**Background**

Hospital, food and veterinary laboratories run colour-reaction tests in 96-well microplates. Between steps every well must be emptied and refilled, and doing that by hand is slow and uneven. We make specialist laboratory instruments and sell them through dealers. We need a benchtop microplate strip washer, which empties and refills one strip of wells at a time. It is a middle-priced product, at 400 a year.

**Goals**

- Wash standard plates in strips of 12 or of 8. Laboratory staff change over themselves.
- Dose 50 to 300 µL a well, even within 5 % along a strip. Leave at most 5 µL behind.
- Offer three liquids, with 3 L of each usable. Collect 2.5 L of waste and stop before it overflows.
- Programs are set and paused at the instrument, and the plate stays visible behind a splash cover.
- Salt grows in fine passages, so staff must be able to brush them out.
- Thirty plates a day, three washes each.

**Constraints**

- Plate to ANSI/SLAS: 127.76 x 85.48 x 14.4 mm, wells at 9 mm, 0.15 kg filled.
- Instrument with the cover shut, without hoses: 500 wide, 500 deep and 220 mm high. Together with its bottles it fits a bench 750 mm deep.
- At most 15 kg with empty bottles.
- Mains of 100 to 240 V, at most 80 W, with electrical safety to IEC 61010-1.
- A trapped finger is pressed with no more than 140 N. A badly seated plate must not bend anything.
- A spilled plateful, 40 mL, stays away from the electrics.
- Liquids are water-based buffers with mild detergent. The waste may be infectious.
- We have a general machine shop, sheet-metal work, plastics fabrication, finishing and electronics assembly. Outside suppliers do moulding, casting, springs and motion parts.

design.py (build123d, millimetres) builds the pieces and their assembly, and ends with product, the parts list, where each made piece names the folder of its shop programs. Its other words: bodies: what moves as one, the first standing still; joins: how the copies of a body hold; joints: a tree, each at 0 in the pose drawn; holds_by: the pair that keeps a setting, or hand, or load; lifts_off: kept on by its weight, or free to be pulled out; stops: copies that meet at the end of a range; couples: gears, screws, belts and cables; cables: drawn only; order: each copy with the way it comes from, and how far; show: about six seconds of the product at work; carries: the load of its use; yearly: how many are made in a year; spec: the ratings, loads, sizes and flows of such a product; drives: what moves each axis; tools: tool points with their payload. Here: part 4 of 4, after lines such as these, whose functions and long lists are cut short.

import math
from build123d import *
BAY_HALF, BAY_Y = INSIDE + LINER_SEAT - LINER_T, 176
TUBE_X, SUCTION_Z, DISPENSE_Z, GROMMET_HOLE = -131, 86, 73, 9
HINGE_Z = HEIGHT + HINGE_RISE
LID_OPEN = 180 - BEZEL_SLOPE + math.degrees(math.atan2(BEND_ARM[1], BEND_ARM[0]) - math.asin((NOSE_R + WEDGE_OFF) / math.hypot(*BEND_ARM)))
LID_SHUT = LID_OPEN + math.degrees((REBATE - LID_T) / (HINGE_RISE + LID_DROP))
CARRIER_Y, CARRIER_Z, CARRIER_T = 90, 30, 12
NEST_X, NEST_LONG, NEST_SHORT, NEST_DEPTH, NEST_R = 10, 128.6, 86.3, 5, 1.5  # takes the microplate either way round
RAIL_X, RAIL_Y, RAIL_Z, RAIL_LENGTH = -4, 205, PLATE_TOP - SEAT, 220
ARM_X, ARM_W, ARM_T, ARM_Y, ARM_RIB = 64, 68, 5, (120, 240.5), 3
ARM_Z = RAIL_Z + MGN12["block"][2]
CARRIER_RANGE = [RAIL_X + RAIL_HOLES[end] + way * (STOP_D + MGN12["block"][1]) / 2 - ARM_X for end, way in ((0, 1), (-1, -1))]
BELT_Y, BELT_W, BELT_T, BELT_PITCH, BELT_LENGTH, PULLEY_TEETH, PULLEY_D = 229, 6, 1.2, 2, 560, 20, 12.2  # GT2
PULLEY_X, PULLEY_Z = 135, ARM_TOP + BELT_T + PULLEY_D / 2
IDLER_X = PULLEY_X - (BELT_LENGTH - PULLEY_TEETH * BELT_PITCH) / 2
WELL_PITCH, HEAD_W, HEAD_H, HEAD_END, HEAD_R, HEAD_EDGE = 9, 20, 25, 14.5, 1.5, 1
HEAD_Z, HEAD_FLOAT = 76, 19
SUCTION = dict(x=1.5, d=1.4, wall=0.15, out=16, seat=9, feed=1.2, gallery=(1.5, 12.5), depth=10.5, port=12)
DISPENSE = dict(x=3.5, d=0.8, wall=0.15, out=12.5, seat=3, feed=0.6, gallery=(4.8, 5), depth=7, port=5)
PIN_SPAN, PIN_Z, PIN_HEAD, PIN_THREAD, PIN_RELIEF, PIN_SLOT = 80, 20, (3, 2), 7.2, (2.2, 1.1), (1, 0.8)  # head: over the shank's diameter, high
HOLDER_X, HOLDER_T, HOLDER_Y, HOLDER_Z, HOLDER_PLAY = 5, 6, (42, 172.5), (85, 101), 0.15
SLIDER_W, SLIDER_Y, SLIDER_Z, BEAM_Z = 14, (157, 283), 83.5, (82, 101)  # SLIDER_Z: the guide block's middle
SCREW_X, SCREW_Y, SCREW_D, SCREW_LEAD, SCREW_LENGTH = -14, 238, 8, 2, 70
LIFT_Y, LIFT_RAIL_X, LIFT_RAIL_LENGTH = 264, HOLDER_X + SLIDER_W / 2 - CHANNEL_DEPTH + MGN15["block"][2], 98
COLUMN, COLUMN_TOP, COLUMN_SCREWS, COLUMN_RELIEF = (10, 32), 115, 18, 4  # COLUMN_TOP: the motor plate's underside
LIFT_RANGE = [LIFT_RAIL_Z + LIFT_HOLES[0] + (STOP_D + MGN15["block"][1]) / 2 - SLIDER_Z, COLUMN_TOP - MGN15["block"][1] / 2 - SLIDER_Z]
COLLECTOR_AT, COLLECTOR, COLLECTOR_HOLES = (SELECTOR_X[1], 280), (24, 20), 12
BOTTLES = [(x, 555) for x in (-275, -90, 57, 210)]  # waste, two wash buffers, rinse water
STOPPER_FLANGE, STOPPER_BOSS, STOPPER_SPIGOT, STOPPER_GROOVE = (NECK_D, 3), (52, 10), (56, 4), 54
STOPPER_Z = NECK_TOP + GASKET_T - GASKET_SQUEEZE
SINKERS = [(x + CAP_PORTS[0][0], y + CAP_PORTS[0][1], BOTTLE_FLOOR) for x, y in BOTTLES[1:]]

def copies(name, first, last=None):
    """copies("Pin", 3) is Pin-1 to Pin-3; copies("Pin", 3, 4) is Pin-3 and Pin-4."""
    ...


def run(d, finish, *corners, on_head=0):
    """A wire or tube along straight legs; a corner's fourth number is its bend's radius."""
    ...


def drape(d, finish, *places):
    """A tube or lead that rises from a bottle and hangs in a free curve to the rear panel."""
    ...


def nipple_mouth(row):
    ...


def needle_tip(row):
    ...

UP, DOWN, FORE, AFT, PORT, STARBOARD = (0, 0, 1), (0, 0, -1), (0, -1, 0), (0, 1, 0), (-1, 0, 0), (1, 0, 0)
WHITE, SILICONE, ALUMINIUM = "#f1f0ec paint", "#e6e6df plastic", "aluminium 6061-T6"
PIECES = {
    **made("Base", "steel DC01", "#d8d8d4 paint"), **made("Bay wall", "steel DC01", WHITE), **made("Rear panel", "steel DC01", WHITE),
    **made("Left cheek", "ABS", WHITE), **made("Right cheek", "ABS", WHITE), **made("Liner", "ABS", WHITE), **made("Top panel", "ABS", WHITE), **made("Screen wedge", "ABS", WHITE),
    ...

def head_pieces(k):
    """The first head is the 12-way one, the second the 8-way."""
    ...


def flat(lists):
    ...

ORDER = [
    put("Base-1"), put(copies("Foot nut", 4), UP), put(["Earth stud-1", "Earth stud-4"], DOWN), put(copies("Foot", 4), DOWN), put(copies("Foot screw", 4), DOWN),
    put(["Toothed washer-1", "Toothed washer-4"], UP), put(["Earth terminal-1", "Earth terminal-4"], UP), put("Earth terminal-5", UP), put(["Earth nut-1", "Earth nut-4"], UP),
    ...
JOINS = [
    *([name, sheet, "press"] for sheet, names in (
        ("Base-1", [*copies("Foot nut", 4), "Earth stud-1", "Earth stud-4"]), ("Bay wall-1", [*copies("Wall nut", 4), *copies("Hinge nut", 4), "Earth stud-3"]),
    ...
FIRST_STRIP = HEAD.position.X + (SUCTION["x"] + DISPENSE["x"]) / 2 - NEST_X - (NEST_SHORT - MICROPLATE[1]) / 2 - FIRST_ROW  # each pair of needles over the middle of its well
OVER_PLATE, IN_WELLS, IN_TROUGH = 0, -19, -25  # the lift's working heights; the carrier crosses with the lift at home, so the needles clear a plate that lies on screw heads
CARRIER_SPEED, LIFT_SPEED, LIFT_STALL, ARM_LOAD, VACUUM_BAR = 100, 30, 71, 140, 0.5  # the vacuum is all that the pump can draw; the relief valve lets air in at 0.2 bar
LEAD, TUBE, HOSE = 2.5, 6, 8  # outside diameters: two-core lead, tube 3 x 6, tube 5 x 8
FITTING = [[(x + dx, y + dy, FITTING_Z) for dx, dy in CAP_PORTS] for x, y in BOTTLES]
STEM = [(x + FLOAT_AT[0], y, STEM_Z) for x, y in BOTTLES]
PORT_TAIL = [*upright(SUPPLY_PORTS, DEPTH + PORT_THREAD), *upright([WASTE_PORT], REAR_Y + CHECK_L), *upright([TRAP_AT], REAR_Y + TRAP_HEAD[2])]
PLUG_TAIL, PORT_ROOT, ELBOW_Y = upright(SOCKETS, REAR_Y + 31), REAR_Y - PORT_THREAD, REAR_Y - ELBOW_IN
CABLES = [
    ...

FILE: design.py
    run(HOSE, SILICONE, (*FITTING[0][1][:2], STOPPER_Z - STOPPER_SPIGOT[1]), (*FITTING[0][1][:2], 290, 40), (BOTTLES[0][0] + 32, BOTTLES[0][1] + 44, 250)),
    *(run(HOSE, SILICONE, (x, y, STOPPER_Z - STOPPER_SPIGOT[1]), (x, y, z + 20)) for x, y, z in SINKERS),
    drape(HOSE, SILICONE, FITTING[0][1], (-275, 563, 400), (-305, 545, 424), (-350, 528, 413), (-390, 518, 372), (-406, 512, 302), (-395, 500, 235), (-350, 480, 185), (-275, 464, 146), (-205, 468, 112), (-163, 448, 89), PORT_TAIL[3]),
    drape(HOSE, SILICONE, FITTING[0][0], (-258, 532, 400), (-228, 500, 434), (-188, 476, 455), (-148, 466, 425), (-110, 462, 368), (-82, 460, 295), (-56, 470, 205), (-43, 468, 146), PORT_TAIL[4]),
    drape(HOSE, SILICONE, FITTING[1][0], (-94, 541, 404), (-135, 526, 440), (-190, 504, 440), (-246, 480, 398), (-280, 470, 322), (-283, 460, 255), (-256, 444, 195), (-216, 446, 148), (-183, 434, 125), PORT_TAIL[0]),
    drape(HOSE, SILICONE, FITTING[2][0], (54, 546, 408), (14, 540, 446), (-34, 514, 456), (-44, 478, 430), (-24, 462, 388), (-8, 460, 330), (-2, 464, 245), (-10, 486, 140), (-60, 478, 92), (-116, 466, 102), (-137, 434, 120), PORT_TAIL[1]),
    drape(HOSE, SILICONE, FITTING[3][0], (206, 539, 402), (168, 520, 430), (120, 500, 438), (70, 490, 420), (20, 482, 385), (-25, 478, 340), (-66, 476, 272), (-92, 468, 190), (-100, 448, 136), PORT_TAIL[2]),
    drape(3, "black rubber", STEM[0], (-277, 566, 388), (-250, 590, 370), (-230, 620, 318), (-214, 634, 250), (-194, 606, 130), (-180, 520, 35), (-150, 474, 4), (-40, 470, 4), (60, 466, 50), (95, 448, 122), PLUG_TAIL[0]),
    drape(3, "black rubber", STEM[1], (-112, 548, 386), (-138, 518, 390), (-165, 486, 368), (-179, 478, 318), (-179, 478, 288), (-168, 477, 278), (-158, 475, 300), (-168, 472, 328), (-184, 470, 318), (-188, 468, 280),
          (-200, 466, 220), (-249, 474, 158), (-270, 466, 104), (-255, 455, 54), (-215, 445, 18), (-120, 446, 3), (20, 452, 4), (105, 466, 70), (118, 446, 128), PLUG_TAIL[1]),
    drape(3, "black rubber", STEM[2], (50, 542, 388), (72, 510, 370), (86, 476, 312), (92, 470, 246), (85, 466, 187), (68, 462, 140), (60, 474, 88), (92, 476, 52), (130, 464, 84), (138, 442, 130), PLUG_TAIL[2]),
    drape(3, "black rubber", STEM[3], (182, 546, 389), (146, 512, 362), (125, 486, 300), (111, 478, 250), (92, 474, 196), (70, 474, 144), (52, 480, 80), (96, 482, 36), (150, 468, 72), (158, 444, 128), PLUG_TAIL[3]),
]

product = {
    "name": "Microplate washer",
    "yearly": 400,
    "pieces": PIECES,
    "bodies": {
        "frame": ["Base-1"],
        "carrier": flat(["Carrier-1", "Carrier arm-1", "Carrier block-1", "Belt clamp-1", "Carrier flag-1", "Glide pad-1", "Pad nut-1", copies("Arm screw", 4), copies("Clamp screw", 2),
                         copies("Carrier flag screw", 2), copies("Carrier screw", 2), copies("Plate locator", 3), copies("Locator screw", 2)]),
        "pulley": ["Carrier rotor-1", "Pulley-1", "Set screw-1"],
        "idler": ["Idler wheel-1"],
        "lift": flat(["Lift slider-1", "Lift block-1", "Lead nut-1", "Lift flag-1", "Head arm-1", "Slot shutter-1", copies("Slider screw", 4), copies("Shutter screw", 2), copies("Nut screw", 2),
                      copies("Lift flag screw", 2), copies("Head arm screw", 2)]),
        "lead screw": ["Lead screw-1"],
        "head": flat(head_pieces(0).values()),
        "lid": flat(["Lid-1", "Lid magnet-1", "Lid pull-1", copies("Pull screw", 2), copies("Lid leaf", 2), copies("Lid screw", 4), copies("Lid washer", 4), copies("Cap nut", 4)]),
    },
    "joins": JOINS,
    "joints": [
        {"name": "carrier", "type": "slide", "on": "frame", "moves": "carrier", "at": [ARM_X, RAIL_Y, ARM_Z], "axis": STARBOARD, "range": CARRIER_RANGE},
        {"name": "pulley", "type": "hinge", "on": "frame", "moves": "pulley", "at": [PULLEY_X, BELT_Y, PULLEY_Z], "axis": FORE},
        {"name": "idler", "type": "hinge", "on": "frame", "moves": "idler", "at": [IDLER_X, BELT_Y, PULLEY_Z], "axis": FORE},
        {"name": "lift", "type": "slide", "on": "frame", "moves": "lift", "at": [LIFT_RAIL_X, LIFT_Y, SLIDER_Z], "axis": UP, "range": LIFT_RANGE},
        {"name": "lead screw", "type": "hinge", "on": "frame", "moves": "lead screw", "at": [SCREW_X, SCREW_Y, COLUMN_TOP], "axis": UP},
        {"name": "float", "type": "slide", "on": "lift", "moves": "head", "at": [HOLDER_X, CARRIER_Y, HEAD_Z + PIN_Z], "axis": UP, "range": [0, HEAD_FLOAT], "lifts_off": True},
        {"name": "lid", "type": "hinge", "on": "frame", "moves": "lid", "at": [0, BAY_Y, HINGE_Z], "axis": STARBOARD, "range": [0, LID_SHUT], "holds_by": "hand"},
    ],
    "stops": [
        {"joint": "carrier", "at": CARRIER_RANGE[0], "between": ["Carrier block-1", "End stop-1"]}, {"joint": "carrier", "at": CARRIER_RANGE[1], "between": ["Carrier block-1", "End stop-2"]},
        {"joint": "lift", "at": LIFT_RANGE[0], "between": ["Lift block-1", "End stop-3"]}, {"joint": "lift", "at": LIFT_RANGE[1], "between": ["Lift block-1", "Motor plate-1"]},
        {"joint": "float", "at": 0, "between": ["Head pin-1", "Head arm-1"]},
        {"joint": "lid", "at": 0, "between": ["Lid-1", "Screen wedge-1"]}, {"joint": "lid", "at": LID_SHUT, "between": ["Lid-1", "Liner-1"]},
    ],
    "couples": [
        # The belt is toothed, and its clamp takes the carrier 40 mm along for each turn of the pulley; it is drawn smooth
        {"follows": "pulley", "drive": "carrier", "ratio": 360 / (PULLEY_TEETH * BELT_PITCH), "between": ["Pulley-1", "Belt clamp-1"], "belt": "Belt-1"},
        {"follows": "idler", "drive": "pulley", "between": ["Idler wheel-1", "Pulley-1"], "belt": "Belt-1"},
        {"follows": "lead screw", "drive": "lift", "ratio": -360 / SCREW_LEAD, "between": ["Lead screw-1", "Lead nut-1"]},
    ],
    "drives": [
        {"joint": "carrier", "by": ["Carrier motor-1", "Carrier rotor-1"], "rated": 30, "peak": 60, "speed": CARRIER_SPEED},
        {"joint": "lift", "by": ["Lift motor-1", "Lead screw-1"], "rated": 30, "peak": LIFT_STALL, "speed": LIFT_SPEED},
    ],
    "tools": [{"on": "Carrier-1", "at": [NEST_X + NEST_SHORT / 2, CARRIER_Y, CARRIER_Z + CARRIER_T - NEST_DEPTH], "payload_kg": 0.15}],
    "carries": [{"on": ["Carrier-1"], "newtons": 10}],  # a hand presses the microplate into its nest
    "cables": CABLES,
    "order": ORDER,
    "show": [
        {"move": {"lift": IN_TROUGH}, "seconds": 0.9}, {"move": {"lift": OVER_PLATE}, "seconds": 0.9},
        *(step for strip, seconds in ((0, 0.35), (7, 0.7)) for step in ({"move": {"carrier": FIRST_STRIP - strip * WELL_PITCH}, "seconds": seconds},
                                                                        {"move": {"lift": IN_WELLS}, "seconds": 0.7}, {"move": {"lift": OVER_PLATE}, "seconds": 0.7})),
        {"move": {"carrier": 0, "lift": 0}, "seconds": 1}, {"move": {"lid": LID_OPEN}, "seconds": 1.1},
    ],
    "spec": {
        "grams": 12600,  # too low: the instrument's pieces weigh 11.2 kg, four empty bottles with their fittings 2.7, tubes and wires about 0.4
        "volts": 230, "watts": 80,
        "loads": [
            {"on": "Head arm-1", "newtons": ARM_LOAD, "way": UP, "at": [HOLDER_X, CARRIER_Y, HOLDER_Z[0]]},  # the lift stalls on something under the arm; twice its force
            {"in": "Bottle-1", "bar": VACUUM_BAR},  # it acts from outside, as a vacuum
        ],
        "flows": [  # through the head and the collector; from these the tubes under "cables" lead on
            {"of": "water", "bar": 1, "in": nipple_mouth(DISPENSE), "out": needle_tip(DISPENSE), "bore": 0.4},
            {"of": "water", "bar": VACUUM_BAR, "in": needle_tip(SUCTION), "out": nipple_mouth(SUCTION), "bore": 0.8},  # drawn by vacuum
            {"of": "water", "bar": 0.3, "in": [COLLECTOR_AT[0], COLLECTOR_AT[1] + 18, DISPENSE_Z], "out": [COLLECTOR_AT[0], COLLECTOR_AT[1] - 18, DISPENSE_Z], "bore": 2},
        ],
    },
}
